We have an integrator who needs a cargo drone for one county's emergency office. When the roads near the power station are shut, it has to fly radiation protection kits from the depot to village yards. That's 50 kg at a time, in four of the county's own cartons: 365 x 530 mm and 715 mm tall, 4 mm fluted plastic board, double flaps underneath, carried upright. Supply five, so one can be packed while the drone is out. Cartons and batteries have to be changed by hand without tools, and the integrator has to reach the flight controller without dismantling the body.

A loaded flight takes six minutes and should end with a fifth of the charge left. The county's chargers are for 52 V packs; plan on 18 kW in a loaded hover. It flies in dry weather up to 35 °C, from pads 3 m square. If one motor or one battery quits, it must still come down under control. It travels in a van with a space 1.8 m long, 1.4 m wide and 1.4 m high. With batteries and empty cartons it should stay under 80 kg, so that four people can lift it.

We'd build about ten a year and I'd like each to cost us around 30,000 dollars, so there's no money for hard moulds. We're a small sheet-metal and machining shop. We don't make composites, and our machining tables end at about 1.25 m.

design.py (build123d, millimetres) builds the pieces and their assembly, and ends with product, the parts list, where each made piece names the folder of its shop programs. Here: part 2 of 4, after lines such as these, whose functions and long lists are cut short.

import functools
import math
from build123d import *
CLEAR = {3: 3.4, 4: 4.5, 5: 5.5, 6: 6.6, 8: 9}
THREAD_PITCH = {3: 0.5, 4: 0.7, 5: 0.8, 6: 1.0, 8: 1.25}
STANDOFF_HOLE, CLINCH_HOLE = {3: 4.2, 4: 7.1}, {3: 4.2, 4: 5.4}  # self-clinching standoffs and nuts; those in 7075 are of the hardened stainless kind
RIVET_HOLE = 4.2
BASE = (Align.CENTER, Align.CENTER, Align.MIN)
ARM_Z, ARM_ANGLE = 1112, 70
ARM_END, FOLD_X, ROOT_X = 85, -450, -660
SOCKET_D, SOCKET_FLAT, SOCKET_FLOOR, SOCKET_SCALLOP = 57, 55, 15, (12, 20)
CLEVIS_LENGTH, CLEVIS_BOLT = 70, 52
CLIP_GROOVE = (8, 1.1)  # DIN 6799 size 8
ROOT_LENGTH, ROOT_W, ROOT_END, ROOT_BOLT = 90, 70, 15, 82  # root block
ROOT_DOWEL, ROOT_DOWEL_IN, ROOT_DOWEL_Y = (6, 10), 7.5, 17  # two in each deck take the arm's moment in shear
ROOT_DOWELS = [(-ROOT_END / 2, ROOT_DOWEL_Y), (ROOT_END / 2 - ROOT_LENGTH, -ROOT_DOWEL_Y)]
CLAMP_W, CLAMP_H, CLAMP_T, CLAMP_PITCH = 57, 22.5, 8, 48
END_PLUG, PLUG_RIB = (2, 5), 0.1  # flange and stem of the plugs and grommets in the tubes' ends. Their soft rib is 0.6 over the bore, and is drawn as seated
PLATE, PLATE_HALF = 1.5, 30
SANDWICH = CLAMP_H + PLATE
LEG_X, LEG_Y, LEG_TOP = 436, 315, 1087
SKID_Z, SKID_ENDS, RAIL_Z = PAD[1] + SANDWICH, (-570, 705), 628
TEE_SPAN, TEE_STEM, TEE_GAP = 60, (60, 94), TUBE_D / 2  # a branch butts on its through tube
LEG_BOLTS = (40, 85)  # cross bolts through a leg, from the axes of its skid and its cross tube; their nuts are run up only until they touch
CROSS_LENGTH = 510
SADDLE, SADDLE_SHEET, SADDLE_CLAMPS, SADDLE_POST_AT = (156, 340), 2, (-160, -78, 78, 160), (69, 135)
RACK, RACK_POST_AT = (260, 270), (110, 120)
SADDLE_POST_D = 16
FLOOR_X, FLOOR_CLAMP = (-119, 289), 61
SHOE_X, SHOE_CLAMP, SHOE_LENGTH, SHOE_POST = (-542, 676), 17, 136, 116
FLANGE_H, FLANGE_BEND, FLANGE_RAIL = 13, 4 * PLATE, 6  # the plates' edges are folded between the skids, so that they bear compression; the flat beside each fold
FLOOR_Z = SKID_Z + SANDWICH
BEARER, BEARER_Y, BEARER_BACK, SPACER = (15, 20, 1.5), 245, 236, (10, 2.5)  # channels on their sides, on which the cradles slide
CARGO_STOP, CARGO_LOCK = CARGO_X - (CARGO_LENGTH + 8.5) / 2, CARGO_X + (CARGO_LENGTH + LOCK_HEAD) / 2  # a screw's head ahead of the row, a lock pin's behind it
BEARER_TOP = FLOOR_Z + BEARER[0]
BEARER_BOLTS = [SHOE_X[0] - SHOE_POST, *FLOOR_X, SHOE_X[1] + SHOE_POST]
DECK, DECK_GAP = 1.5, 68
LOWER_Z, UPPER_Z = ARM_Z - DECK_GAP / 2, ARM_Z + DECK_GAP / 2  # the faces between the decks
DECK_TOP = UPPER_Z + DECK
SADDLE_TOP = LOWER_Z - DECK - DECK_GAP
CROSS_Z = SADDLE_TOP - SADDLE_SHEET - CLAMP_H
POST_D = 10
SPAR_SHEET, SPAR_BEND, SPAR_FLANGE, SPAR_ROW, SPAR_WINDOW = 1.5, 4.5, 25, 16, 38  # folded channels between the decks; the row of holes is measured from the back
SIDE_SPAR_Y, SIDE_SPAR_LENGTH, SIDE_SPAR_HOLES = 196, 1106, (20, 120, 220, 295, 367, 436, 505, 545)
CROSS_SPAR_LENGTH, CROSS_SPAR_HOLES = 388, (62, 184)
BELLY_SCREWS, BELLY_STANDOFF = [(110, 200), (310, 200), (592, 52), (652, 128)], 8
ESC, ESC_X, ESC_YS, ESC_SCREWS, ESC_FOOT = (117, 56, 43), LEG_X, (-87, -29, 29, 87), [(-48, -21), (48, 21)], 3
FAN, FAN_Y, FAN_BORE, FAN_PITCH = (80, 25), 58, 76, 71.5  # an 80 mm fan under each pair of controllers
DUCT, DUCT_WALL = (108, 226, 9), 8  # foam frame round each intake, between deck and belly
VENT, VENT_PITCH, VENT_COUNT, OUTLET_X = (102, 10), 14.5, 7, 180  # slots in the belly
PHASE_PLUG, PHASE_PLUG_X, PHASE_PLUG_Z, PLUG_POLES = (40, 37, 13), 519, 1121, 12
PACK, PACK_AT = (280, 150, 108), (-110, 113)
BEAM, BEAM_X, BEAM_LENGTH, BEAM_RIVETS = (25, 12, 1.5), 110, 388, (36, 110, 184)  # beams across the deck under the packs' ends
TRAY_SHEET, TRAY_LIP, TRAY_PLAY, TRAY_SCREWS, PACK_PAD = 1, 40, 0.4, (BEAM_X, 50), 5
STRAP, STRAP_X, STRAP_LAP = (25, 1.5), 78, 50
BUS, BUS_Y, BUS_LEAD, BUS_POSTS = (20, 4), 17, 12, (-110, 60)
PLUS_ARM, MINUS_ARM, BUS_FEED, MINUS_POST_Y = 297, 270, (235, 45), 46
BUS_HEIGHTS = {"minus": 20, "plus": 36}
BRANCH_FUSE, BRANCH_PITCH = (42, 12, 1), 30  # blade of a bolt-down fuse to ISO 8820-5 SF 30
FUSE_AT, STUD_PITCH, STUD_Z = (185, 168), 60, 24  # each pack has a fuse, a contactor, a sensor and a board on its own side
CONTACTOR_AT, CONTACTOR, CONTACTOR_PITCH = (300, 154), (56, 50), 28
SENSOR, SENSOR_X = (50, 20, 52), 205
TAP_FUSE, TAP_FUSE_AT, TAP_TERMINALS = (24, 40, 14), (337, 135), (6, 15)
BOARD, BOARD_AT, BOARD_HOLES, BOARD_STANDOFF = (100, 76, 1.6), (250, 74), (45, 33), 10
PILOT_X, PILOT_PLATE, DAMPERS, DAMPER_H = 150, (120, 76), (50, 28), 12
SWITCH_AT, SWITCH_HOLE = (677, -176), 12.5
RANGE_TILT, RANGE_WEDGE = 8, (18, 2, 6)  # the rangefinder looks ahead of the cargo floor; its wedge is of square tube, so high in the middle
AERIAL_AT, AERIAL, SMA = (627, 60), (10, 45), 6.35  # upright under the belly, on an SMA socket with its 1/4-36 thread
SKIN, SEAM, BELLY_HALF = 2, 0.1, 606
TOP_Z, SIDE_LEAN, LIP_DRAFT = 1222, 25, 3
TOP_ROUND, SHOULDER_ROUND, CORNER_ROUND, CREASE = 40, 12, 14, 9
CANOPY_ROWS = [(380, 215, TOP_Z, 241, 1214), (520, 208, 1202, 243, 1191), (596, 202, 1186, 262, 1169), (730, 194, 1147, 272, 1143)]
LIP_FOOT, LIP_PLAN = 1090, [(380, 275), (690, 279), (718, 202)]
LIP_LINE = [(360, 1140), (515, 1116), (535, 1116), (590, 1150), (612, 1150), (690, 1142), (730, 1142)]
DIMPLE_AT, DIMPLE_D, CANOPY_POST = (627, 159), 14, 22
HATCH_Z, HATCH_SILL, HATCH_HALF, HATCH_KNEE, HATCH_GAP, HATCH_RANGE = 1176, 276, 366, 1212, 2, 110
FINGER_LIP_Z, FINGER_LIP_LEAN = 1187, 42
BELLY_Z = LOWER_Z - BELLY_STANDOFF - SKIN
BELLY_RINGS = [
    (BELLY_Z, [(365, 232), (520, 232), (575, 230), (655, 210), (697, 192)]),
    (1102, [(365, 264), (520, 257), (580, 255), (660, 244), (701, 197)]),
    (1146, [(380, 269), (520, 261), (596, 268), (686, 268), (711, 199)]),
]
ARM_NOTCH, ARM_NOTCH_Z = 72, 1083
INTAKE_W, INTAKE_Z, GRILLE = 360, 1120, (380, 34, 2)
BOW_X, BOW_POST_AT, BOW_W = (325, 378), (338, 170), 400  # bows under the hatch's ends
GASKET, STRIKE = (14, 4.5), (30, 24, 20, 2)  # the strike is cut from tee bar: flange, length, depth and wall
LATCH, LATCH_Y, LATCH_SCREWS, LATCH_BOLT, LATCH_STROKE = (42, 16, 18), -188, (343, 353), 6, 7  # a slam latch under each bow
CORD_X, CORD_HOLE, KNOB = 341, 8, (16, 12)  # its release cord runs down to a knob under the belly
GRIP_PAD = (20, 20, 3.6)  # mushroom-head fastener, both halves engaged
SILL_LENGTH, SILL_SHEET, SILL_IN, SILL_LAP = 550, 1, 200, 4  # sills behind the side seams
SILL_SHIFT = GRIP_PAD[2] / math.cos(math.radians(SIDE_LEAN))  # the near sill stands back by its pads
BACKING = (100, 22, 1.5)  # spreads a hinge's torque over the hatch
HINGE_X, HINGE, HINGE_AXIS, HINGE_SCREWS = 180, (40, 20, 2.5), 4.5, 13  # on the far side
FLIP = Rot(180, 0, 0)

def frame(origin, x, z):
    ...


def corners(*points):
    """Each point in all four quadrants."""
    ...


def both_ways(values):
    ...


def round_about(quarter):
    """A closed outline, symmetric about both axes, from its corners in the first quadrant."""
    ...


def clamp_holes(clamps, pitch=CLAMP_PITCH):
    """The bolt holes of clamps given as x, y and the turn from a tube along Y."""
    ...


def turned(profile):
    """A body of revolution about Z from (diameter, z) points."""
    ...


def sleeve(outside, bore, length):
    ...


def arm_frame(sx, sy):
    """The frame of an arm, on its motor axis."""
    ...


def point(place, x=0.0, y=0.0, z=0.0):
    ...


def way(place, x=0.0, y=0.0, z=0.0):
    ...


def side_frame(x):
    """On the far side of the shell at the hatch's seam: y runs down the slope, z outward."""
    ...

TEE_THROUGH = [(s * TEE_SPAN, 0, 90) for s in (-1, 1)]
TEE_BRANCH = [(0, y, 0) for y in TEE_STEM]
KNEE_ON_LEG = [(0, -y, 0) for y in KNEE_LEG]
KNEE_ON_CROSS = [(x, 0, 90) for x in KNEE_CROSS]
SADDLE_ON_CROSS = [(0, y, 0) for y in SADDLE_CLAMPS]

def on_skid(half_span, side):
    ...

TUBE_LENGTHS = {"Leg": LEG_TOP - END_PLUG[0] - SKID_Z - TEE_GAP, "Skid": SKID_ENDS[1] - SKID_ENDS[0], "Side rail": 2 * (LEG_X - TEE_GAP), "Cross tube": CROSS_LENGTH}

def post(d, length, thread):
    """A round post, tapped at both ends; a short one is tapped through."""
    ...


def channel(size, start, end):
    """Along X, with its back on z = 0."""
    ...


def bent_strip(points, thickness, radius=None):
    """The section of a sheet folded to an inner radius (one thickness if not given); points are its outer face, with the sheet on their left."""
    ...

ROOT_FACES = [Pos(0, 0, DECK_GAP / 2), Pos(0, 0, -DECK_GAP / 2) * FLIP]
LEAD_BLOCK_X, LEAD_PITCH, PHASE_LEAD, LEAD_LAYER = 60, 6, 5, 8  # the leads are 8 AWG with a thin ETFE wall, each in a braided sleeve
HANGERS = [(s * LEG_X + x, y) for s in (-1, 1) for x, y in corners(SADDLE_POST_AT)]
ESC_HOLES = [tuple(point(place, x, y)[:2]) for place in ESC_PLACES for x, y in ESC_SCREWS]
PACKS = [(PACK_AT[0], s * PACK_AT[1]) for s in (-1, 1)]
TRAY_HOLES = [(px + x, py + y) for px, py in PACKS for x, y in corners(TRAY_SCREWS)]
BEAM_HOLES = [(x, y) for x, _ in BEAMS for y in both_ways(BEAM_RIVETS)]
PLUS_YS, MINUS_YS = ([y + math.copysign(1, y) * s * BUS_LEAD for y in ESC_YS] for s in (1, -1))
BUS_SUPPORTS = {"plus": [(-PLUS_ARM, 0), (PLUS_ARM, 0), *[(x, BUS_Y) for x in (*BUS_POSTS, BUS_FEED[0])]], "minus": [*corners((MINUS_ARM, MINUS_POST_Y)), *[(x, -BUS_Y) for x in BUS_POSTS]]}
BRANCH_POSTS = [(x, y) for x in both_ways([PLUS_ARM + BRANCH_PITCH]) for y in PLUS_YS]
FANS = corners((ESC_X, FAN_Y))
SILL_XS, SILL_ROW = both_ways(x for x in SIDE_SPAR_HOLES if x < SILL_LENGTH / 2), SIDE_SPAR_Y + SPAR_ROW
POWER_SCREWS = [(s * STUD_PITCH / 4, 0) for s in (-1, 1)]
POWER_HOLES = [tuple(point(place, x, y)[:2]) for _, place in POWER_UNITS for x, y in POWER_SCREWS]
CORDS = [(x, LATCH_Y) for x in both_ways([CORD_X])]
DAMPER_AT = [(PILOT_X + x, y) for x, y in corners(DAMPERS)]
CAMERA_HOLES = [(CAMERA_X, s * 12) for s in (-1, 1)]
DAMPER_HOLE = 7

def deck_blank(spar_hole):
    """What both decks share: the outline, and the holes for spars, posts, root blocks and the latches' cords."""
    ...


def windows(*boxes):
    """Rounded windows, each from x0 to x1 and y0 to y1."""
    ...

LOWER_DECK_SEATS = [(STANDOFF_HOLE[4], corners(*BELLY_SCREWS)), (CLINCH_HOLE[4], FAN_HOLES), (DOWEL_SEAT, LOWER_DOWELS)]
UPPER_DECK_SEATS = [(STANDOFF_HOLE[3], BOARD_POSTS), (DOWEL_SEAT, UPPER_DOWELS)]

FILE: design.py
def make_lower_deck():
    bolted = [*POWER_HOLES, *BRANCH_POSTS, *BUS_SUPPORTS["plus"], *BUS_SUPPORTS["minus"]]
    with BuildPart() as deck:
        with BuildSketch():
            add(deck_blank(RIVET_HOLE))
            for d, places in [(CLEAR[6], HANGERS + corners(RACK_POST_AT)), (CLEAR[5], bolted), (CLEAR[4], ESC_HOLES), (RIVET_HOLE, BEAM_HOLES), (FAN_BORE, FANS), *LOWER_DECK_SEATS]:
                with Locations(*places):
                    Circle(d / 2, mode=Mode.SUBTRACT)
            with Locations(*[(px + x, py + y) for px, py in PACKS for x, y in corners((STRAP_X, PACK[1] / 2 + STRAP[1] / 2))]):
                SlotOverall(STRAP[0] + 0.6, 4, mode=Mode.SUBTRACT)
            add(windows((-200, -126, -24, 24), (-94, -20, -24, 24), (76, 219, -26, 26)), mode=Mode.SUBTRACT)
            for s in (-1, 1):
                add(windows((-200, -126, s * 54, s * 174), (-94, -20, s * 54, s * 174), (-312, -242, s * 64, s * 182), (-340, -280, s * 116, s * 176)), mode=Mode.SUBTRACT)
                add(windows((22, 94, s * 40, s * 182), (126, 188, s * 40, s * 140), (222, 312, s * 64, s * 118), (236, 268, s * 128, s * 184)), mode=Mode.SUBTRACT)
                add(windows((s * 528, s * 562, -85, 85), (s * 608, s * 645, -85, 85)), mode=Mode.SUBTRACT)
            with Locations(*corners((LEG_X, 158))):
                RectangleRounded(92, 56, 14, mode=Mode.SUBTRACT)
        extrude(amount=DECK)
    return deck.part


def make_upper_deck():
    with BuildPart() as deck:
        with BuildSketch():
            add(deck_blank(CLEAR[4]))
            for d, places in [(CLEAR[6], HANGERS), (CLEAR[4], corners(BOW_POST_AT, DIMPLE_AT)), (CLEAR[3], CAMERA_HOLES), (DAMPER_HOLE, DAMPER_AT), *UPPER_DECK_SEATS]:
                with Locations(*places):
                    Circle(d / 2, mode=Mode.SUBTRACT)
            for px, py in PACKS:
                with Locations((px, py)):
                    RectangleRounded(PACK[0] + 14, PACK[1] + 10, 6, mode=Mode.SUBTRACT)
            add(windows((-340, -270, -150, 150)), mode=Mode.SUBTRACT)
            for s in (-1, 1):  # over the main fuses, contactors and branch fuses, the controllers and their plugs
                add(windows((56, 208, s * 48, s * 186), (180, 322, s * 130, s * 186), (228, 272, s * 38, s * 112), (291, 340, s * 32, s * 110)), mode=Mode.SUBTRACT)
                add(windows((s * 376, s * 496, -118, 118), (s * 523, s * 569, -112, 112), (596, 640, s * 44, s * 88), (-596, -640, s * 44, s * 88)), mode=Mode.SUBTRACT)
                add(windows((s * 390, s * 482, -s * 132, -s * 186)), mode=Mode.SUBTRACT)
        extrude(amount=DECK)
    return deck.part


SPAR_LINE = [(-SPAR_FLANGE, 0), (0, 0), (0, DECK_GAP), (-SPAR_FLANGE, DECK_GAP)]
SIDE_SPAR_WINDOWS = [(y - 32, y + 32) for y in range(-450, 451, 90)]
CROSS_SPAR_WINDOWS = [(-112, 112)]
CROSS_SPAR_HANGERS = both_ways(SADDLE_POST_AT[1:])


def spar_windows(spans):
    return windows(*[(-SPAR_WINDOW / 2, SPAR_WINDOW / 2, *span) for span in spans])


def spar(length, holes, spans, hangers=()):
    """A channel along Y with its back on x = 0: riveted below, with clinch nuts above. A key reaches a hanger's screw through the upper deck and flange."""
    with BuildPart() as bar:
        extrude(Plane.XZ * bent_strip(SPAR_LINE, SPAR_SHEET, SPAR_BEND), length / 2, both=True)
        extrude(Plane((0, 0, DECK_GAP / 2), (0, 0, 1), (-1, 0, 0)) * spar_windows(spans), SPAR_SHEET, mode=Mode.SUBTRACT)
        for d, z, places in ((RIVET_HOLE, SPAR_SHEET, both_ways(holes)), (CLINCH_HOLE[4], DECK_GAP, both_ways(holes)), (CLEAR[6], SPAR_SHEET, hangers), (CLEAR[6], DECK_GAP, hangers)):
            for y in places:
                with Locations((-SPAR_ROW, y, z)):
                    Hole(d / 2, SPAR_SHEET)
    return bar.part


def make_side_spar():
    return spar(SIDE_SPAR_LENGTH, SIDE_SPAR_HOLES, SIDE_SPAR_WINDOWS)


def make_cross_spar():
    return spar(CROSS_SPAR_LENGTH, CROSS_SPAR_HOLES, CROSS_SPAR_WINDOWS, CROSS_SPAR_HANGERS)


def make_fan_duct():
    """Foam frame between deck and belly, squeezed by 28%, so that the fans draw outside air only."""
    length, width, height = DUCT
    with BuildPart() as duct:
        with BuildSketch():
            RectangleRounded(length + 2 * DUCT_WALL, width + 2 * DUCT_WALL, 4 + DUCT_WALL)
            RectangleRounded(length, width, 4, mode=Mode.SUBTRACT)
        extrude(amount=height)
    return duct.part


def make_deck_post():
    return post(POST_D, DECK_GAP, 4)


def make_canopy_post():
    return post(POST_D, CANOPY_POST, 4)


BEAM_DRILLING = {RIVET_HOLE: both_ways(BEAM_RIVETS), STANDOFF_HOLE[4]: sorted({y for _, y in TRAY_HOLES})}


def make_battery_beam():
    with BuildPart() as beam:
        add(channel(BEAM, -BEAM_LENGTH / 2, BEAM_LENGTH / 2))
        for d, places in BEAM_DRILLING.items():
            with Locations(*[(x, 0) for x in places]):
                Hole(d / 2)
    return beam.part


TRAY_HALF, TRAY_W = (PACK[0] + TRAY_PLAY) / 2 + TRAY_SHEET, PACK[1] - 20
TRAY_LINE = [(-TRAY_HALF, TRAY_LIP), (-TRAY_HALF, 0), (TRAY_HALF, 0), (TRAY_HALF, TRAY_LIP)]


def make_battery_tray():
    with BuildPart() as tray:
        extrude(Plane.XZ * bent_strip(TRAY_LINE, TRAY_SHEET), TRAY_W / 2, both=True)
        extrude(tray_cutouts(), TRAY_SHEET, mode=Mode.SUBTRACT)
    return tray.part


def tray_cutouts():
    with BuildSketch() as cut:
        RectangleRounded(2 * BEAM_X - BEAM[0] - 5, 90, 12)
        with Locations(*corners(TRAY_SCREWS)):
            Circle(CLEAR[4] / 2)
    return cut.sketch


def make_battery_pad():
    with BuildPart() as pad:
        with BuildSketch():
            RectangleRounded(2 * BEAM_X + BEAM[0] + 10, TRAY_W, 6)
            RectangleRounded(2 * BEAM_X - BEAM[0] - 5, 90, 12, mode=Mode.SUBTRACT)
            with Locations(*corners(TRAY_SCREWS)):
                Circle(5, mode=Mode.SUBTRACT)
        extrude(amount=PACK_PAD)
    return pad.part


BUS_TERMINALS = {"plus": [(x, y) for x in both_ways([PLUS_ARM]) for y in PLUS_YS], "minus": [(x, y) for x in both_ways([MINUS_ARM]) for y in MINUS_YS]}
BUS_FEEDS = {"plus": [(BUS_FEED[0], y) for y in both_ways(BUS_FEED[1:])], "minus": [(MINUS_ARM, y) for y in both_ways(PACK_AT[1:])]}


def bus_bar(pole, arm, spine):
    """A spine along the deck, with a cross arm out to the terminals at each end and one to the feeds."""
    width, thickness = BUS
    with BuildPart() as bar:
        with BuildSketch() as outline:
            with Locations((0, spine)):
                Rectangle(2 * arm, width)
            for x, y in BUS_TERMINALS[pole] + BUS_FEEDS[pole]:
                with Locations((x, 0)):
                    Rectangle(width, 2 * abs(y) + width)
            fillet(outline.vertices(), 4)
            with Locations(*BUS_TERMINALS[pole], *BUS_SUPPORTS[pole]):
                Circle(CLEAR[5] / 2, mode=Mode.SUBTRACT)
            with Locations(*BUS_FEEDS[pole]):
                Circle(CLEAR[6] / 2, mode=Mode.SUBTRACT)
        extrude(amount=thickness)
    return bar.part


def make_bus_bar():
    return bus_bar("plus", PLUS_ARM, BUS_Y)


def make_return_bar():
    return bus_bar("minus", MINUS_ARM, -BUS_Y)


def make_power_board():
    with BuildPart() as board:
        with BuildSketch():
            Rectangle(*BOARD[:2])
            with Locations(*corners(BOARD_HOLES)):
                Circle(3.2 / 2, mode=Mode.SUBTRACT)
        extrude(amount=BOARD[2])
    return board.part


def make_pilot_plate():
    with BuildPart() as plate:
        with BuildSketch():
            RectangleRounded(*PILOT_PLATE, 10)
            with Locations(*corners(DAMPERS)):
                Circle(DAMPER_HOLE / 2, mode=Mode.SUBTRACT)
        extrude(amount=DECK)
    return plate.part


# ================================================================ shell


def canopy_section(row, inset, finger_lip=False):
    """The canopy across one row, in y and z, down past its lip."""
    _, top_y, top_z, shoulder_y, shoulder_z = row
    foot = LIP_FOOT - 10
    side = lambda z: shoulder_y + (shoulder_z - z) * math.tan(math.radians(SIDE_LEAN))
    far = [(side(foot), foot), (shoulder_y, shoulder_z), (top_y, top_z)]
    lip = [(side(FINGER_LIP_Z) + (FINGER_LIP_Z - foot) * math.tan(math.radians(FINGER_LIP_LEAN)), foot), (side(FINGER_LIP_Z), FINGER_LIP_Z)]
    near = lip + far[1:] if finger_lip else far
    with BuildSketch() as section:
        Polygon(*far, *[(-y, z) for y, z in near[::-1]], align=None)
        fillet([v for v in section.vertices() if foot + 1 < v.Y < top_z - 1], SHOULDER_ROUND)
        fillet(section.vertices().group_by(Axis.Y)[-1], TOP_ROUND)
        if inset:
            offset(amount=-inset, kind=Kind.INTERSECTION)
    return section.sketch


def lip_ring(inset, z):
    """The canopy's plan at a level, with its corners at the arms rounded."""
    with BuildSketch() as ring:
        Polygon(*round_about(LIP_PLAN), align=None)
        if inset:
            offset(amount=-inset, kind=Kind.INTERSECTION)
        fillet([v for v in ring.vertices() if abs(v.X) > BELLY_HALF], CORNER_ROUND - inset)
    return Pos(0, 0, z) * ring.sketch


@functools.cache
def canopy_body(inset, lip_stock=0):
    """All that lies under the canopy's outer face, or under a face so far inside it; a plug has stock on its lip, whose edge the sheet rounds."""
    height = TOP_Z + 10 - LIP_FOOT
    with BuildPart() as body:
        stations = [(-row[0], row) for row in CANOPY_ROWS[::-1]] + [(row[0], row) for row in CANOPY_ROWS]
        loft([Plane.YZ.offset(x) * canopy_section(row, inset) for x, row in stations], ruled=True)
        loft([lip_ring(inset - lip_stock + up * math.tan(math.radians(LIP_DRAFT)), LIP_FOOT + up) for up in (0, height)], ruled=True, mode=Mode.INTERSECT)
        with Locations(*[(x, y, DECK_TOP + CANOPY_POST + SKIN - inset) for x, y in corners(DIMPLE_AT)]):
            Cone(DIMPLE_D / 2 + 0.4 * inset, DIMPLE_D / 2 + 0.4 * inset + 18, 18, align=BASE, mode=Mode.SUBTRACT)
    return body.part


@functools.cache
def top_skin():
    with BuildPart() as skin:
        add(canopy_body(0))
        add(canopy_body(SKIN), mode=Mode.SUBTRACT)
    return skin.part


def hatch_line(gap):
    """The seam round the hatch, seen from the side, from the sill up."""
    return [(HATCH_SILL, HATCH_Z + gap / 2), (HATCH_HALF - gap / 2, HATCH_KNEE + gap / 2), (HATCH_HALF - gap / 2, TOP_Z + 5)]


def hatch_room(gap):
    with BuildSketch(Plane.XZ) as room:
        Polygon(*hatch_line(gap), *[(-x, z) for x, z in hatch_line(gap)[::-1]], align=None)
    return room.sketch


def hinge_holes(xs, leaf):
    """leaf: 1 for the hinges' fixed leaves, -1 for the hatch's."""
    return [side_frame(x) * Pos(s * HINGE_SCREWS, leaf * HINGE_SCREWS) for x in xs for s in (-1, 1)]


def canopy_half(end):
    """The nose (end = -1) or the tail (end = 1), each drawn toward +X."""
    turn = Rot(0, 0, 90 - 90 * end)
    with BuildPart() as canopy:
        add(top_skin())
        split(bisect_by=Plane.YZ.offset(SEAM))
        with BuildSketch(Plane.XZ):
            Polygon((0, LIP_LINE[0][1]), (0, LIP_FOOT - 1), (LIP_LINE[-1][0], LIP_FOOT - 1), *LIP_LINE[::-1], align=None)
        extrude(amount=LEG_Y, both=True, mode=Mode.SUBTRACT)
        extrude(hatch_room(-HATCH_GAP), LEG_Y, both=True, mode=Mode.SUBTRACT)
        with Locations(DIMPLE_AT, (DIMPLE_AT[0], -DIMPLE_AT[1])):
            Hole(CLEAR[4] / 2, 2 * TOP_Z)
        with Locations(*[turn * place for place in hinge_holes([end * HINGE_X], 1)]):
            Hole(CLEAR[3] / 2, 2 * SKIN)
    return canopy.part


def make_nose_canopy():
    return canopy_half(-1)


def make_tail_canopy():
    return canopy_half(1)


def make_hatch():
    with BuildPart() as hatch:
        for inset, mode in ((0, Mode.ADD), (SKIN, Mode.SUBTRACT)):
            extrude(Plane.YZ * canopy_section(CANOPY_ROWS[0], inset, finger_lip=True), HATCH_HALF, both=True, mode=mode)
        extrude(hatch_room(HATCH_GAP), LEG_Y, both=True, mode=Mode.INTERSECT)
        with Locations(*hinge_holes((-HINGE_X, HINGE_X), -1)):
            Hole(CLEAR[3] / 2, 2 * SKIN)
    return hatch.part


def mitre(normals):
    """The step from a corner that leaves all its facets by 1."""
    move = Vector()
    for _ in range(30):
        move += sum((n * (1 - move.dot(n)) for n in normals), Vector()) / len(normals)
    return move


def blend(before, corner, after, wall):
    """The three poles of the curve that rounds a crease."""
    ways = [(p - corner).normalized() for p in (before, after)]
    reach = CREASE - wall / math.tan(math.radians(ways[0].get_angle(ways[1]) / 2))
    return [corner + ways[0] * reach, corner, corner + ways[1] * reach]


@functools.cache
def belly_body(wall):
    """The belly's outer body or, with a wall, the room in it: facets with rounded creases, carried on 10 past the rim."""
    (z0, floor), (z1, knee), (z2, rim) = BELLY_RINGS
    on = 10 / (z2 - z1)
    brim = [(x + (x - u) * on, y + (y - v) * on) for (x, y), (u, v) in zip(rim, knee)]
    rings = [[Vector(x, y, z) for x, y in round_about(ring)] for z, ring in ((z0, floor), (z1, knee), (z2 + 10, brim))]
    count = len(rings[0])

    def corner(i, k):
        p = rings[i][k]
        along = (p - rings[i][k - 1], rings[i][(k + 1) % count] - p)
        normals = [(rings[j + 1][k] - rings[j][k]).cross(t).normalized() for j in (i - 1, i) if 0 <= j < 2 for t in along]
        move = mitre(normals + [Vector(0, 0, 1)] * 2 * (i == 0)) * wall
        return p + (move if i == 1 else Vector(move.X, move.Y, wall) if i == 0 else move - (p - rings[1][k]) * (move.Z / (z2 + 10 - z1)))

    rings = [[corner(i, k) for k in range(count)] for i in range(3)]
    rings = [[pole for k in range(count) for pole in blend(ring[k - 1], ring[k], ring[(k + 1) % count], wall)] for ring in rings]
    ribs = [blend(Vector(0.6 * a.X, 0, a.Z), a, b, wall) + blend(a, b, c, wall) + [c] for a, b, c in zip(*rings)]
    ribs.append(ribs[0])
    spans = lambda poles: [poles[k + a: k + b] for k in range(0, len(poles) - 1, 3) for a, b in ((0, 3), (2, 4))]
    facets = [Face.make_bezier_surface(list(patch)) for strip in spans(ribs) for patch in zip(*map(spans, strip))]
    caps = [Face(Wire([Edge.make_bezier(*[rib[end] for rib in strip]) for strip in spans(ribs)])) for end in (0, -1)]
    return Solid(Shell(facets + caps))


VENTS = [(x + (k - (VENT_COUNT - 1) / 2) * VENT_PITCH, y) for x in (-ESC_X, OUTLET_X, ESC_X) for y in both_ways([FAN_Y]) for k in range(VENT_COUNT)]
BELLY_HOLES = [(SADDLE_POST_D + 2, HANGERS + corners(RACK_POST_AT)), (CLEAR[4], corners(*BELLY_SCREWS)), (SWITCH_HOLE, [SWITCH_AT]), (CLEAR[6], [AERIAL_AT]), (CLEAR[3], CORDS)]
NOTCH_X, NOTCH_LENGTH = ROOT_X + 60, 140


@functools.cache
def belly_skin():
    with BuildPart() as belly:
        add(belly_body(0))
        split(bisect_by=Plane.XY.offset(BELLY_RINGS[-1][0]), keep=Keep.BOTTOM)
        add(belly_body(SKIN), mode=Mode.SUBTRACT)
        with Locations(*[arm_frame(sx, sy) * Pos(NOTCH_X, 0, ARM_NOTCH_Z - ARM_Z) for sx, sy in corners((1, 1))]):
            Box(NOTCH_LENGTH, ARM_NOTCH, DECK_GAP + 10, align=BASE, mode=Mode.SUBTRACT)
        with Locations((BELLY_RINGS[-1][1][-1][0], 0, INTAKE_Z)):
            Box(40, INTAKE_W, DECK_GAP, align=BASE, mode=Mode.SUBTRACT)
        with BuildSketch(Plane.XY.offset(BELLY_Z)):
            for d, places in BELLY_HOLES:
                with Locations(*places):
                    Circle(d / 2)
            with Locations(*VENTS):
                SlotOverall(*VENT, rotation=90)
        extrude(amount=SKIN, mode=Mode.SUBTRACT)
    return belly.part


def make_belly():
    with BuildPart() as belly:
        add(belly_skin())
        Box(2 * BELLY_HALF, 2 * LEG_Y, TOP_Z, align=BASE, mode=Mode.INTERSECT)
    return belly.part


def make_belly_end():
    with BuildPart() as end:
        add(belly_skin())
        split(bisect_by=Plane.YZ.offset(BELLY_HALF + 2 * SEAM))
    return end.part


def grille_frame():
    """On the inside of the belly's end wall, at the middle of the grille; z points inward."""
    wall = belly_body(SKIN).faces().sort_by(Axis.X)[-1]
    out, centre = wall.normal_at(), wall.center()
    out *= math.copysign(1, out.X)
    up = Vector(-out.Z, 0, out.X)
    return frame(centre + up * ((BELLY_RINGS[-1][0] - 1 - GRILLE[1] / 2 - centre.Z) / up.Z), (0, -1, 0), -out)


def make_grille():
    with BuildPart() as grille:
        with BuildSketch():
            RectangleRounded(*GRILLE[:2], 3)
            with Locations((0, 3)):
                Circle(8, mode=Mode.SUBTRACT)
                with GridLocations(190, 1, 2, 1), GridLocations(40, 6.5, 4, 3):
                    SlotOverall(35, 3, mode=Mode.SUBTRACT)
        extrude(amount=GRILLE[2])
    return grille.part


def sill_line():
    """The sill's outer face in y and z: its foot on the deck, and its flange along the inside of the shell."""
    lean = math.radians(SIDE_LEAN)
    top = point(side_frame(0), 0, -SILL_LAP, -SKIN)
    return [(SILL_IN, 0), (top[1] + (top[2] - DECK_TOP) * math.tan(lean), 0), (top[1], top[2] - DECK_TOP)]


def sill_slots():
    with BuildSketch() as slots:
        with Locations(*[(x, SILL_ROW + SILL_SHIFT / 2) for x in SILL_XS]):
            SlotCenterToCenter(SILL_SHIFT + 2, CLEAR[4], rotation=90)
    return slots.sketch


def make_sill():
    with BuildPart() as sill:
        extrude(Plane.YZ * bent_strip(sill_line(), SILL_SHEET), SILL_LENGTH / 2, both=True)
        extrude(sill_slots(), SILL_SHEET, mode=Mode.SUBTRACT)
        with Locations(*[Pos(0, 0, -DECK_TOP) * place for place in hinge_holes((-HINGE_X, HINGE_X), 1)]):
            Hole(CLINCH_HOLE[3] / 2, 3 * SKIN)
    return sill.part


BACKING_Y = SILL_LAP + 2 + BACKING[1] / 2  # up the slope from the seam


def make_hinge_backing():
    with BuildPart() as plate:
        with BuildSketch():
            RectangleRounded(*BACKING[:2], 4)
            with Locations(*[(x, BACKING_Y - HINGE_SCREWS) for x in both_ways([HINGE_SCREWS])]):
                Circle(CLEAR[3] / 2, mode=Mode.SUBTRACT)
        extrude(amount=BACKING[2])
    return plate.part


def make_hatch_bow():
    with BuildPart() as bow:
        with BuildSketch():
            with Locations((sum(BOW_X) / 2 - BOW_POST_AT[0], 0)):
                RectangleRounded(BOW_X[1] - BOW_X[0], BOW_W, 6)
            with GridLocations(1, 2 * BOW_POST_AT[1], 1, 2):
                Circle(CLEAR[4] / 2, mode=Mode.SUBTRACT)
            with Locations(*[(x - BOW_POST_AT[0], y) for x in LATCH_SCREWS for y in both_ways([LATCH_Y])]):
                Circle(CLEAR[3] / 2, mode=Mode.SUBTRACT)
            with GridLocations(1, 92, 1, 2), Locations((4, 0)):
                SlotOverall(82, 20, rotation=90, mode=Mode.SUBTRACT)
        extrude(amount=DECK)
    return bow.part


BOW_TOP = DECK_TOP + DECK_GAP + DECK


def make_hatch_gasket():
    """Strip of soft polyurethane foam under the seam; the shell squeezes it by a third, with 8 kPa."""
    with BuildPart() as strip:
        Box(GASKET[0], BOW_W - 12, GASKET[1], align=BASE)
    return strip.part


LATCH_X, LATCH_Z, LATCH_SLOT = BOW_X[0], BOW_TOP - DECK - 7, 5  # the bolt's axis, where it comes out into the slot for the strike
STRIKE_X = LATCH_X - LATCH_SLOT / 2
STRIKE_EYE, STRIKE_EYE_Z = LATCH_BOLT + 2, TOP_Z - SKIN - LATCH_Z - 0.7  # the bolt passes 0.3 over the eye's edge


def strike_section():
    flange, _, depth, wall = STRIKE
    half = [(flange / 2, 0), (flange / 2, wall), (wall / 2, wall), (wall / 2, depth)]
    return half + [(-y, z) for y, z in half[::-1]]


def make_strike():
    """Its flange is bonded under the hatch. Its web lands in the latch's slot, and the bolt shoots through it."""
    with BuildPart() as strike:
        with BuildSketch(Plane.YZ):
            Polygon(*strike_section(), align=None)
        extrude(amount=STRIKE[1] / 2, both=True)
        with Locations(Plane.XZ), Locations((0, STRIKE_EYE_Z)):
            Hole(STRIKE_EYE / 2)
    return strike.part


def hinge_leaf(side):
    """A leaf of the friction hinge on the shell's side: 1 the fixed one with the stop, -1 the hatch's."""
    length, width, thickness = HINGE
    a = math.radians(HATCH_RANGE)
    with BuildPart() as leaf:
        with Locations((0, side * (width + 2) / 2)):
            Box(length, width - 2, thickness, align=BASE)
        with Locations(Pos(0, 0, HINGE_AXIS) * Rot(0, 90, 0)):
            Cylinder(HINGE_AXIS + 0.3, length if side > 0 else 16.4, mode=Mode.SUBTRACT)
            if side > 0:
                Cylinder(HINGE_AXIS - 0.3, 16)
                Cylinder(2, length)
            else:
                with Locations((0, 0, -14.1), (0, 0, 14.1)):
                    Cylinder(HINGE_AXIS - 0.3, 11.8)
                Cylinder(2, length, mode=Mode.SUBTRACT)
        if side > 0:
            back = HINGE_AXIS - thickness
            root = (-back * math.sin(a), HINGE_AXIS - back * math.cos(a))
            with BuildSketch(Plane.YZ):
                Polygon((0, 1), (10, 1), (root[0] - 10 * math.cos(a), root[1] + 10 * math.sin(a)), root, align=None)
            extrude(amount=8, both=True)
        with Locations(*[(s * HINGE_SCREWS, side * HINGE_SCREWS) for s in (-1, 1)]):
            Hole(CLEAR[3] / 2)
    return leaf.part


# ================================================================ bought units


def tapped(d, places, depth, z=0, up=1):
    """The thread list of tapped holes that run from z."""
    return [{"male": False, "d": d, "pitch": THREAD_PITCH[d], "from": [x, y, z], "to": [x, y, z + up * depth]} for x, y in places]


def make_speed_controller():
    length, width, height = ESC
    with BuildPart() as case:
        with BuildSketch():
            RectangleRounded(length, width, 4)
        extrude(amount=height)
        with Locations((0, 0, height)), GridLocations(1, 7, 1, 7):  # fins
            Box(length, 4.5, 22, mode=Mode.SUBTRACT)
        with Locations(*[(x, y, ESC_FOOT) for x, y in ESC_SCREWS]):  # two corners are cut down to feet
            Box(22, 15, height, align=BASE, mode=Mode.SUBTRACT)
            Hole(CLEAR[4] / 2)
    return case.part


def make_fan():
    # Frame and impeller are one body
    side, height = FAN
    with BuildPart() as fan:
        with BuildSketch():
            RectangleRounded(side, side, 4)
            Circle(FAN_BORE / 2, mode=Mode.SUBTRACT)
            with GridLocations(FAN_PITCH, FAN_PITCH, 2, 2):
                Circle(CLEAR[4] / 2, mode=Mode.SUBTRACT)
        extrude(amount=height)
        Cylinder(16, height - 1, align=BASE)
        with PolarLocations(0, 2, 0, 180):  # struts
            Box(FAN_BORE + 1, 3, 2, align=BASE)
        with PolarLocations(0, 7), Locations(Pos(25, 0, height / 2 + 1) * Rot(45, 0, 0)):  # blades
            Box(22, 20, 1)
    return fan.part


def make_tap_fuse():
    with BuildPart() as holder:
        Box(*TAP_FUSE, align=BASE)
        fillet(holder.edges().filter_by(Axis.Z), 3)
        with Locations((0, 0, TAP_FUSE[2])), GridLocations(2 * TAP_TERMINALS[0], 1, 2, 1):  # the two fuses
            Box(6, 20, 3, align=BASE)
    return holder.part

def make_branch_fuse():
    length, width, thickness = BRANCH_FUSE
    with BuildPart() as fuse:
        with BuildSketch():
            RectangleRounded(length, width, 3)
            with GridLocations(BRANCH_PITCH, 1, 2, 1):
                Circle(CLEAR[5] / 2, mode=Mode.SUBTRACT)
        extrude(amount=thickness)
        Box(12, width + 4, 8, align=BASE)
    return fuse.part


def make_phase_plug():
    """Plug and socket, mated, round their three leads. The contacts pass the arm singly and then latch into the housing."""
    with BuildPart() as plug:
        Box(*PHASE_PLUG)
        fillet(plug.edges().filter_by(Axis.X), 3)
        with Locations(Plane.YZ), GridLocations(PLUG_POLES, 1, 3, 1):
            Hole(PHASE_LEAD / 2)
    return plug.part


PLUG, PLUG_NOSE, PLUG_Z, PLUG_PITCH, PLUG_PIN = (50, 26, 50), (12, 20, 44), 80, 24, 12  # two poles in one housing, plus over minus
PACK_HANDLE, PACK_RECESS = (120, 20, 12), (104, 70, 22)
TRAY_Z = LOWER_Z + BEAM[1]
PACK_Z = TRAY_Z + TRAY_SHEET + PACK_PAD


def plug_nose():
    """It takes the pack's two contact pins. Its two cut corners key the plug in its socket."""
    with BuildSketch(Plane.YZ) as nose:
        Rectangle(*PLUG_NOSE[1:])
        chamfer(nose.vertices().group_by(Axis.Y)[-1], 6)
        with GridLocations(1, PLUG_PITCH, 1, 2):
            Circle(PLUG_PIN / 2, mode=Mode.SUBTRACT)
    return nose.sketch


def make_battery_pack():
    with BuildPart() as pack:
        Box(*PACK, align=BASE)
        fillet(pack.edges().filter_by(Axis.X), 4)
        extrude(Pos(PACK[0] / 2, 0, PLUG_Z) * plug_nose(), -PLUG_NOSE[0] - 1, mode=Mode.SUBTRACT)
        with BuildSketch(Plane.XY.offset(PACK[2])):  # room for the fingers under the handle
            RectangleRounded(*PACK_RECESS[:2], 12)
        extrude(amount=-PACK_RECESS[2], mode=Mode.SUBTRACT)
        with BuildSketch(Plane.XZ):
            with Locations((0, PACK[2])):
                RectangleRounded(PACK_HANDLE[0], 2 * PACK_HANDLE[2], 8)
                RectangleRounded(PACK_RECESS[0], PACK_HANDLE[2], 3, mode=Mode.SUBTRACT)
                Rectangle(PACK_HANDLE[0], PACK_HANDLE[2], align=(Align.CENTER, Align.MAX), mode=Mode.SUBTRACT)
        extrude(amount=PACK_HANDLE[1] / 2, both=True)
        with Locations((-PACK[0] / 2 + 30, 0, PACK[2])), GridLocations(1, 12, 1, 5):  # test button and charge lights
            Hole(3, 1)
    return pack.part


def make_battery_plug():
    with BuildPart() as plug:
        Box(*PLUG, align=(Align.MIN, Align.CENTER, Align.CENTER))
        fillet(plug.edges().filter_by(Axis.X), 4)
        extrude(plug_nose(), -PLUG_NOSE[0])
        chamfer(plug.faces().sort_by(Axis.X)[0].edges(), 1)
    return plug.part


def strap(width, height):
    """Webbing round three sides: across so wide, and up so high."""
    with BuildPart() as band:
        with BuildSketch(Plane.YZ):
            RectangleRounded(width + 2 * STRAP[1], 2 * (height + STRAP[1]), 2)
            RectangleRounded(width, 2 * height, 0.5, mode=Mode.SUBTRACT)
            Rectangle(2 * width, 2 * height, align=(Align.CENTER, Align.MIN), mode=Mode.SUBTRACT)
        extrude(amount=STRAP[0] / 2, both=True)
    return band.part


STRAP_TOP = PACK_Z + PACK[2] - 4


def insulator(height):
    with BuildPart() as body:
        with BuildSketch():
            RegularPolygon(9, 6)
        extrude(amount=height)
        with Locations(Pos(0, 0, height), FLIP):
            Hole(5 / 2, min(10, height / 2 - 0.5))
    return body.part


# bolt, thickness, length from the bolt, barrel
LUG, FEED_LUG = (5, 1.2, 22, 7), (6, 3, 34, 13)


def cable_lug(bolt, thickness, length, barrel):
    with BuildPart() as lug:
        with BuildSketch():
            with Locations((3, 0)):
                SlotOverall(barrel + 11, barrel + 4)
            Circle(CLEAR[bolt] / 2, mode=Mode.SUBTRACT)
        extrude(amount=thickness)
        with Locations(Pos(10, 0, barrel / 2 + 0.1) * Rot(0, 90, 0)):
            Cylinder(barrel / 2, length - 10, align=BASE)
    return lug.part


FEED_LEAD = FEED_LUG[3]
FEED_Z = {pole: LOWER_Z + height + BUS[1] + FEED_LEAD / 2 for pole, height in BUS_HEIGHTS.items()}


def make_main_fuse():
    """An insulating base with two M8 terminals, and the fuse between them."""
    with BuildPart() as block:
        Box(STUD_PITCH + 30, 34, STUD_Z - 8, align=BASE)
        with GridLocations(STUD_PITCH, 1, 2, 1):
            Cylinder(8, STUD_Z + 5, align=BASE)
            Cylinder(4, STUD_Z + 12, align=BASE)
        with Locations((0, 0, STUD_Z - 8)):
            Box(STUD_PITCH - 12, 20, 12, align=BASE)
        with Locations(FLIP), Locations(*POWER_SCREWS):
            Hole(5 / 2, 10)
    return block.part


def make_current_sensor():
    """The minus lead of its pack passes through it."""
    with BuildPart() as sensor:
        Box(*SENSOR, align=BASE)
        fillet(sensor.edges().filter_by(Axis.Y).group_by(Axis.Z)[-1], 8)
        with Locations(Plane.XZ), Locations((0, FEED_Z["minus"] - LOWER_Z)):
            Hole(20 / 2)
        with Locations(FLIP), Locations(*POWER_SCREWS):
            Hole(5 / 2, 10)
    return sensor.part


def make_contactor():
    d, height = CONTACTOR
    with BuildPart() as contactor:
        Cylinder(d / 2, height, align=BASE)
        with GridLocations(1, CONTACTOR_PITCH, 1, 2):
            Cylinder(8, height + 12, align=BASE)
            Cylinder(4, height + 18, align=BASE)
        with Locations(FLIP), Locations(*POWER_SCREWS):
            Hole(5 / 2, 10)
    return contactor.part


def make_damper():
    neck, top = DAMPER_HOLE, DAMPER_H + DECK
    return turned([(3, -DECK - 1.5), (neck + 1, -DECK - 1.5), (neck + 2, -DECK), (neck, -DECK), (neck, 0), (11, 0), (14, DAMPER_H / 2), (11, DAMPER_H), (neck, DAMPER_H), (neck, top), (neck + 2, top), (neck + 1, top + 1.5), (3, top + 1.5)])


PILOT = (86, 46, 16)


def make_flight_controller():
    with BuildPart() as unit:
        Box(*PILOT, align=BASE)
        Box(38, 38, 38, align=BASE)
        chamfer(unit.edges().filter_by(Axis.Z), 3)
    return unit.part


GNSS, RADIO, RANGEFINDER, STOP_SWITCH_H = (68, 17), (70, 42, 16), (18, 18, 22), 32


def end_plug(tube, wall, hole=0):
    flange, stem = END_PLUG
    bore = tube - 2 * wall
    rib = [(bore, 3 - stem), (bore + PLUG_RIB, 3 - stem), (bore + PLUG_RIB, 1.5 - stem)]
    return turned([(hole, flange), (tube - 2, flange), (tube, flange - 1), (tube, 0), (bore, 0), *rib, (bore - 2, -stem), (bore - 4, -stem), (bore - 4, 0), (hole, 0)])


def make_gnss_receiver():
    d, height = GNSS
    return turned([(0, 0), (d, 0), (d, height - 7), (d - 12, height), (0, height)])


def make_radio():
    with BuildPart() as unit:
        Box(*RADIO, align=BASE)
        with Locations(Pos(RADIO[0] / 2, 0, RADIO[2] / 2) * Rot(0, 90, 0)):  # plug of the aerial's cable
            Cylinder(4, 12, align=BASE)
    return unit.part


def make_aerial_socket():
    return turned([(0, -SKIN - 6), (SMA, -SKIN - 6), (SMA, 0), (11, 0), (11, 2), (5, 2), (5, 10), (0, 10)])


def make_aerial():
    d, length = AERIAL
    return turned([(0, -length), (d - 4, -length), (d - 2, 2 - length), (d, -10), (d, 0), (SMA, 0), (SMA, -7), (0, -7)])


LATCH_COLLAR, LATCH_TAIL, LATCH_TOP = (9, 2), 5, BOW_TOP - DECK - LATCH_Z


def make_latch_case():
    """The bolt runs along X and crosses the slot toward -X. Its spring and the cord's way to it are not drawn"""
    with BuildPart() as case:
        with Locations((-2 * LATCH_SLOT, 0, LATCH_TOP)):
            Box(*LATCH, align=(Align.MIN, Align.CENTER, Align.MAX))
        with Locations((-LATCH_SLOT / 2, 0, TOP_Z - SKIN - STRIKE[2] - LATCH_Z)):
            Box(LATCH_SLOT, LATCH[1], LATCH[2], align=BASE, mode=Mode.SUBTRACT)
        chamfer(case.edges().filter_by(Axis.Y).group_by(Axis.Z)[-1].sort_by(Axis.X)[1:3], 1.5)
        with Locations(Rot(0, 90, 0)):
            with Locations((0, 0, -2 * LATCH_SLOT)):
                Cylinder(LATCH_BOLT / 2 + 0.05, 2 * LATCH_SLOT + LATCH_TAIL, align=BASE, mode=Mode.SUBTRACT)
            with Locations((0, 0, LATCH_TAIL)):
                Cylinder(LATCH_COLLAR[0] / 2 + 0.05, LATCH_COLLAR[1] + LATCH_STROKE, align=BASE, mode=Mode.SUBTRACT)
        with Locations(*[(x - LATCH_X, 0, LATCH_TOP) for x in LATCH_SCREWS]):
            Hole(3 / 2, 8)
    return case.part


def make_latch_bolt():
    """The strike pushes it back by its 45 degree nose."""
    with BuildPart() as bolt:
        with Locations(Pos(-LATCH_STROKE, 0) * Rot(0, 90, 0)):
            Cylinder(LATCH_BOLT / 2, LATCH_STROKE + LATCH_TAIL, align=BASE)
        with Locations(Pos(LATCH_TAIL, 0) * Rot(0, 90, 0)):
            Cylinder(LATCH_COLLAR[0] / 2, LATCH_COLLAR[1], align=BASE)
        split(bisect_by=Plane((-LATCH_STROKE, 0, 0.5 - LATCH_BOLT / 2), z_dir=(1, 0, -1)))
    return bolt.part


def make_pull_knob():
    d, height = KNOB
    return turned([(0, -height), (d - 2, -height), (d, 1 - height), (d, 4 - height), (6, 6 - height), (6, 0), (0, 0)])


def make_cord_grommet():
    return turned([(4, -DECK - 1.5), (CORD_HOLE, -DECK - 1.5), (CORD_HOLE + 1.5, -DECK), (CORD_HOLE, -DECK), (CORD_HOLE, 0), (CORD_HOLE + 3, 0), (CORD_HOLE + 2, 1.5), (4, 1.5)])


def make_camera():
    with BuildPart() as camera:
        with Locations(FLIP):
            Box(36, 36, 30, align=BASE)
        with Locations(Pos(-18, 0, -15) * Rot(0, -90, 0)):
            Cylinder(7, 27, align=BASE)
        with Locations(*[(0, y) for _, y in CAMERA_HOLES]):
            Hole(3 / 2, 8)
    return camera.part


def make_rangefinder():
    with BuildPart() as unit:
        Box(*RANGEFINDER, align=BASE)
        with Locations(FLIP):
            Cylinder(5, RANGE_WEDGE[2] + SKIN / 2, align=BASE)
    return unit.part


def make_sensor_wedge():
    side, wall, height = RANGE_WEDGE
    with BuildPart() as wedge:
        with BuildSketch():
            Rectangle(side, side)
            Rectangle(side - 2 * wall, side - 2 * wall, mode=Mode.SUBTRACT)
        extrude(amount=2 * height)
        split(bisect_by=Plane(Pos(0, 0, height) * Rot(0, RANGE_TILT, 0)), keep=Keep.BOTTOM)
    return wedge.part


def make_grip_pad():
    with BuildPart() as pad:
        Box(*GRIP_PAD, align=BASE)
    return pad.part


def make_stop_switch():
    return turned([(0, -30), (14, -30), (17, -27), (17, -20), (9, -16), (9, -6), (17, -6), (17, 0), (12, 0), (12, SKIN), (13.4, SKIN), (12, SKIN + 3), (12, STOP_SWITCH_H), (0, STOP_SWITCH_H)])


# ================================================================ standard parts

HEADS = {"ISO4762": {3: (5.5, 3), 4: (7, 4), 5: (8.5, 5), 6: (10, 6)}, "ISO7380": {3: (5.7, 1.65), 4: (7.6, 2.2), 5: (9.5, 2.75), 6: (10.5, 3.3)}}
LOCK_NUTS = {3: (5.5, 2.4, 4), 4: (7, 3.2, 5), 5: (8, 4.7, 6.2), 6: (10, 5.2, 7)}
SCREWS = {
    "Clamp bolt": ("ISO4762", 4, 55), "Pod bolt": ("ISO4762", 5, 85), "Socket bolt": ("ISO4762", 5, 65), "Root bolt": ("ISO4762", 5, 80),
    "Propeller screw": ("ISO4762", 4, 40), "Hub screw": ("ISO4762", 4, 25), "Shaft screw": ("ISO4762", 6, 16),
    "Saddle bolt": ("ISO4762", 6, 60), "Stop screw": ("ISO4762", 5, 10),
    "Screw M6x16": ("ISO7380", 6, 16), "Screw M6x14": ("ISO7380", 6, 14), "Screw M5x16": ("ISO7380", 5, 16), "Screw M5x12": ("ISO7380", 5, 12), "Screw M5x10": ("ISO7380", 5, 10),
    "Screw M4x30": ("ISO7380", 4, 30), "Screw M4x10": ("ISO7380", 4, 10), "Screw M4x8": ("ISO7380", 4, 8), "Screw M3x12": ("ISO7380", 3, 12), "Screw M3x8": ("ISO7380", 3, 8),
}


def make_screw(name):
    standard, d, length = SCREWS[name]
    head, height = HEADS[standard][d]
    crown = [(head, 0.9 * height), (0.9 * head, height)] if standard == "ISO4762" else [(head, 0.15 * height), (0.9 * head, 0.4 * height), (0.5 * head, height)]
    return turned([(0, -length), (0.77 * d, -length), (d, 0.12 * d - length), (d, 0), (head, 0), *crown, (0, height)])


def make_lock_nut(d):
    flats, hexagon, height = LOCK_NUTS[d]
    with BuildPart() as nut:
        with BuildSketch():
            RegularPolygon(flats / 2, 6, major_radius=False)
        extrude(amount=hexagon)
        Cylinder(0.45 * flats, height, align=BASE)
        Hole(d / 2)
    return nut.part


def make_e_clip():
    with BuildPart() as clip:
        add(sleeve(16, CLIP_GROOVE[0], 1))
        Box(9, 7.2, 3, align=(Align.MIN, Align.CENTER, Align.CENTER), mode=Mode.SUBTRACT)
    return clip.part


def clinch_nut(d):
    body, height = {3: (6.3, 1.5), 4: (7.9, 2)}[d]
    return turned([(d, -0.9), (CLINCH_HOLE[d], -0.9), (CLINCH_HOLE[d], 0), (body, 0), (body, height), (d, height)])


def make_rivet():
    grip = DECK + SPAR_SHEET
    return turned([(0, -grip - 2.4), (4.4, -grip - 1.7), (7, -grip), (4, -grip), (4, 0), (7, 0), (4.4, 1.7), (0, 2.4)])


def dowel(d, length):
    end = d / 10
    return turned([(0, 0), (d - 2 * end, 0), (d, end), (d, length - end), (d - 2 * end, length), (0, length)])


# ================================================================ where the copies stand, and in which order they go in

PLACES, BODIES, JOINS, JOINTS, STOPS, DRIVES, CABLES, PARKED = {}, {"frame": []}, [], [], [], [], [], {}
UP, DOWN = [0, 0, 1], [0, 0, -1]
PX, PY = (1, 0, 0), (0, 1, 0)


def put(piece, place, body="frame", **joins):
    """Adds a copy and returns its name; joins such as glue=other copy."""
    PLACES.setdefault(piece, []).append(place)
    name = f"{piece}-{len(PLACES[piece])}"
    BODIES.setdefault(body, []).append(name)
    JOINS.extend([name, other, kind] for kind, others in joins.items() for other in ([others] if isinstance(others, str) else others))
    return name


def step(names, direction=None, travel=40, **more):
    return {"put": [names] if isinstance(names, str) else list(names), **({"from": direction, "travel": travel} if direction else {}), **more}


def group(name, steps, direction=None, travel=40, **more):
    return [{"group": name, "steps": steps}, step("@" + name, direction, travel, **more)]


def screwed(screw, places, body="frame", grip=None, **joins):
    """Parallel screws, each on the face that its head bears on; with a grip, each gets a lock nut. All others get medium threadlocker."""
    _, d, length = SCREWS[screw]
    steps = [step([put(screw, p, body, **joins) for p in places], way(places[0], z=1), length + 2)]
    if grip:
        steps.append(step([put(f"Lock nut M{d}", p * Pos(0, 0, -grip) * FLIP, body) for p in places], way(places[0], z=-1), length - grip + 2))
    return steps


def above(points, z):
    return [Pos(x, y, z) for x, y in points]


def below(points, z):
    return [Pos(x, y, z) * FLIP for x, y in points]


def collars(piece, thickness, place, clamps, tube, body="frame"):
    return [put(piece, place * Pos(x, y) * Rot(0, 0, a) * Rot(90, 0, 0) * Pos(0, 0, -thickness / 2), body, clamp=tube) for x, y, a in clamps]


def plugged(piece, tube, mouth, body="frame"):
    return step(put(piece, mouth, body, press=tube), way(mouth, z=1), END_PLUG[1] + 2)


THREADED_ON = {}


def tube_with_clamps(piece, place, direction=None):
    """A tube of the gear, and the steps that slide its clamps on and bring it; sandwich() adds the clamps."""
    tube = put(piece, place)
    THREADED_ON[tube] = step([], way(place, z=1), TUBE_LENGTHS[piece])
    return tube, group(f"{tube} with clamps", [step(tube), THREADED_ON[tube]], direction, 30)


def sandwich(plate, place, seats, arrives=(), inside=lambda: [], sheet=PLATE, facing=False, through=()):
    """Two plates bolted through clamps. seats: each tube with its clamps; arrives: the steps that bring a tube between the plates; facing: their flanges point at each other; through: cross bolts through a tube."""
    for tube, clamps in seats:
        THREADED_ON[tube]["put"] += collars("Tube clamp", CLAMP_T, place, clamps, tube)
    half = CLAMP_H + sheet
    second, travel = (Pos(0, 0, half) * FLIP, FLANGE_H + 10) if facing else (Pos(0, 0, CLAMP_H), 10)
    steps = [step(put(plate, place * Pos(0, 0, -half)), way(place, z=-1), travel), *arrives, *inside(), step(put(plate, place * second), way(place, z=1), travel)]
    holes = [*clamp_holes([c for _, clamps in seats for c in clamps]), *through]
    return steps + screwed("Clamp bolt", [place * Pos(x, y, half) for x, y in holes], grip=2 * half)


def side_of_gear(s):
    """A skid, two legs and a side rail, with four tee joints."""
    out, legs = [0, s, 0], {}
    skid, steps = tube_with_clamps("Skid", frame((SKID_ENDS[0], s * LEG_Y, SKID_Z), PY, PX))
    rail, rail_arrives = tube_with_clamps("Side rail", frame((TEE_GAP - LEG_X, s * LEG_Y, RAIL_Z), PY, PX), out)
    for e in (-1, 1):
        legs[e], arrives = tube_with_clamps("Leg", Pos(e * LEG_X, s * LEG_Y, SKID_Z + TEE_GAP), out)
        steps += sandwich("Tee plate", frame((e * LEG_X, s * LEG_Y, SKID_Z), (-s, 0, 0), out), [(skid, TEE_THROUGH), (legs[e], TEE_BRANCH)], arrives, through=[(0, LEG_BOLTS[0])])
    for e, leg in legs.items():
        steps += sandwich("Tee plate", frame((e * LEG_X, s * LEG_Y, RAIL_Z), (0, 0, -e * s), out), [(leg, TEE_THROUGH), (rail, TEE_BRANCH)], rail_arrives * (e < 0))
        steps.append(plugged("Tube plug", leg, Pos(e * LEG_X, s * LEG_Y, LEG_TOP - END_PLUG[0])))
        steps.append(plugged("Tube plug", skid, frame((SKID_ENDS[e > 0], s * LEG_Y, SKID_Z), PY, (e, 0, 0))))
    return skid, legs, steps


def landing_gear():
    (near_skid, near_legs, near), (far_skid, far_legs, far) = side_of_gear(-1), side_of_gear(1)
    steps, arrives = near, group("far side", far, UP, 30)
    members = [("Floor plate", Pos(x, 0, SKID_Z), FLOOR_CLAMP, 0, 1) for x in FLOOR_X]
    members += [("Shoe plate", Pos(x, 0, SKID_Z) * Rot(0, 0, 90 - 90 * e), SHOE_CLAMP, SHOE_POST, e) for x, e in zip(SHOE_X, (-1, 1))]
    for plate, place, span, post_x, e in members:
        spacers = lambda: [step([put("Floor spacer", place * Pos(post_x, s * BEARER_Y, -CLAMP_H)) for s in (-1, 1)], UP, 10)]
        steps += sandwich(plate, place, [(near_skid, on_skid(span, -e)), (far_skid, on_skid(span, e))], arrives, spacers, facing=True)
        underside, arrives = f"{plate}-{len(PLACES[plate]) - 1}", ()
        steps.append(step([put("Foot pad", place * Pos(x, s * y, -SANDWICH), glue=underside) for x, y in ((span - 6, LEG_Y), (post_x - 18, BEARER_Y)) for s in (-1, 1)], DOWN, 10))
    for s in (-1, 1):  # the bearers open outward, and their nuts go in from there
        steps.append(step(put("Bearer", frame((0, s * BEARER_BACK, FLOOR_Z + BEARER[0] / 2), PX, (0, s, 0))), UP, 10))
        bolts, stop = [(x, s * BEARER_Y) for x in BEARER_BOLTS], Pos(CARGO_STOP, s * BEARER_Y, BEARER_TOP)
        steps += screwed("Clamp bolt", below(bolts, SKID_Z - SANDWICH))
        steps.append(step([put("Lock nut M4", p) for p in above(bolts, FLOOR_Z + BEARER[2])], path=[[0, 0, 6], [0, s * BEARER[1], 0]]))
        steps += [step(put("Lock nut M5", stop * Pos(0, 0, -BEARER[2]) * FLIP), [0, s, 0], BEARER[1]), *screwed("Stop screw", [stop])]
    for e in (-1, 1):
        cross, arrives = tube_with_clamps("Cross tube", frame((e * LEG_X, -CROSS_LENGTH / 2, CROSS_Z), PX, PY), list(PX))
        for s, legs in ((-1, near_legs), (1, far_legs)):
            knee = frame((e * LEG_X, s * LEG_Y, CROSS_Z), (0, -s, 0), (-s, 0, 0))
            steps += sandwich("Knee plate", knee, [(legs[e], KNEE_ON_LEG), (cross, KNEE_ON_CROSS)], arrives * (s < 0), through=[(0, -LEG_BOLTS[1])])
        posts = [p for p in HANGERS if p[0] * e > 0]
        spacers = lambda: [step([put("Saddle spacer", p) for p in above(posts, CROSS_Z - CLAMP_H)], UP, 10)]
        steps += sandwich("Saddle plate", Pos(e * LEG_X, 0, CROSS_Z), [(cross, SADDLE_ON_CROSS)], inside=spacers, sheet=SADDLE_SHEET)
        steps.append(step([put("Saddle post", p) for p in above(posts, SADDLE_TOP)], UP, 10))
        steps += screwed("Saddle bolt", below(posts, CROSS_Z - CLAMP_H - SADDLE_SHEET))
    return steps


def cable(d, finish, *through):
    CABLES.append({"d": d, "finish": finish, "through": [list(t) for t in through]})


def lead(d, finish, *run):
    """A cable on the frame, along straight runs; its corners are bent to over three diameters."""
    run = [Vector(p) for p in run]
    ways = [(b - a).normalized() for a, b in zip(run, run[1:])]
    through = [(run[0], ways[0])]
    for corner, before, after in zip(run[1:], ways, ways[1:]):
        tangent = 3.05 * d * math.tan(math.radians(before.get_angle(after) / 2))
        through += [(corner - before * tangent, before), (corner + after * tangent, after)]
    cable(d, finish, *[("frame", [round(v, 2) for v in p], [round(v, 4) for v in u]) for p, u in through + [(run[-1], ways[-1])]])


RED, BLACK, GREY = "red rubber", "black rubber", "grey rubber"
ARMS = {"front left": (-1, -1), "front right": (-1, 1), "rear left": (1, -1), "rear right": (1, 1)}
ALONG = Rot(0, 90, 0)


def cross_bolt(screw, arm, x, grip, body):
    """A shear bolt through socket and tube; its lock nut is drawn up to 2 N m only."""
    return screwed(screw, [arm * Pos(x, grip / 2) * Rot(-90, 0, 0)], body, grip)


def arm_root(name):
    """Root block, stub and clevis, bonded and bolted. The block goes back to the corner at which it was reamed with the decks."""
    arm, side = arm_frame(*ARMS[name]), math.prod(ARMS[name])
    root = arm * Pos(ROOT_X, 0)
    block = put("Root block", root)
    stub = put("Arm stub", arm * Pos(ROOT_X - ROOT_LENGTH, 0) * ALONG, glue=block)
    clevis = put("Fold clevis", arm * Pos(FOLD_X, 0) * Rot(90 - 90 * side, 0, 0) * Rot(0, 180, 0), glue=stub)
    steps = [step(block)]
    for face in ROOT_FACES:
        steps.append(step([put("Root dowel", root * face * p, press=block) for p in above(ROOT_DOWELS, -ROOT_DOWEL_IN)], way(face, z=1), 10))
    steps += [step(stub, way(arm, 1), ROOT_LENGTH + 5), *cross_bolt("Root bolt", arm, ROOT_X - ROOT_BOLT, ROOT_W, "frame")]
    steps.append(plugged("Tube grommet", stub, arm * Pos(ROOT_X - ROOT_LENGTH, 0) * ALONG * FLIP))
    steps += [step(clevis, way(arm, 1), CLEVIS_LENGTH), *cross_bolt("Socket bolt", arm, FOLD_X - CLEVIS_BOLT, SOCKET_FLAT, "frame")]
    return group(f"{name} root", steps, UP, 10)
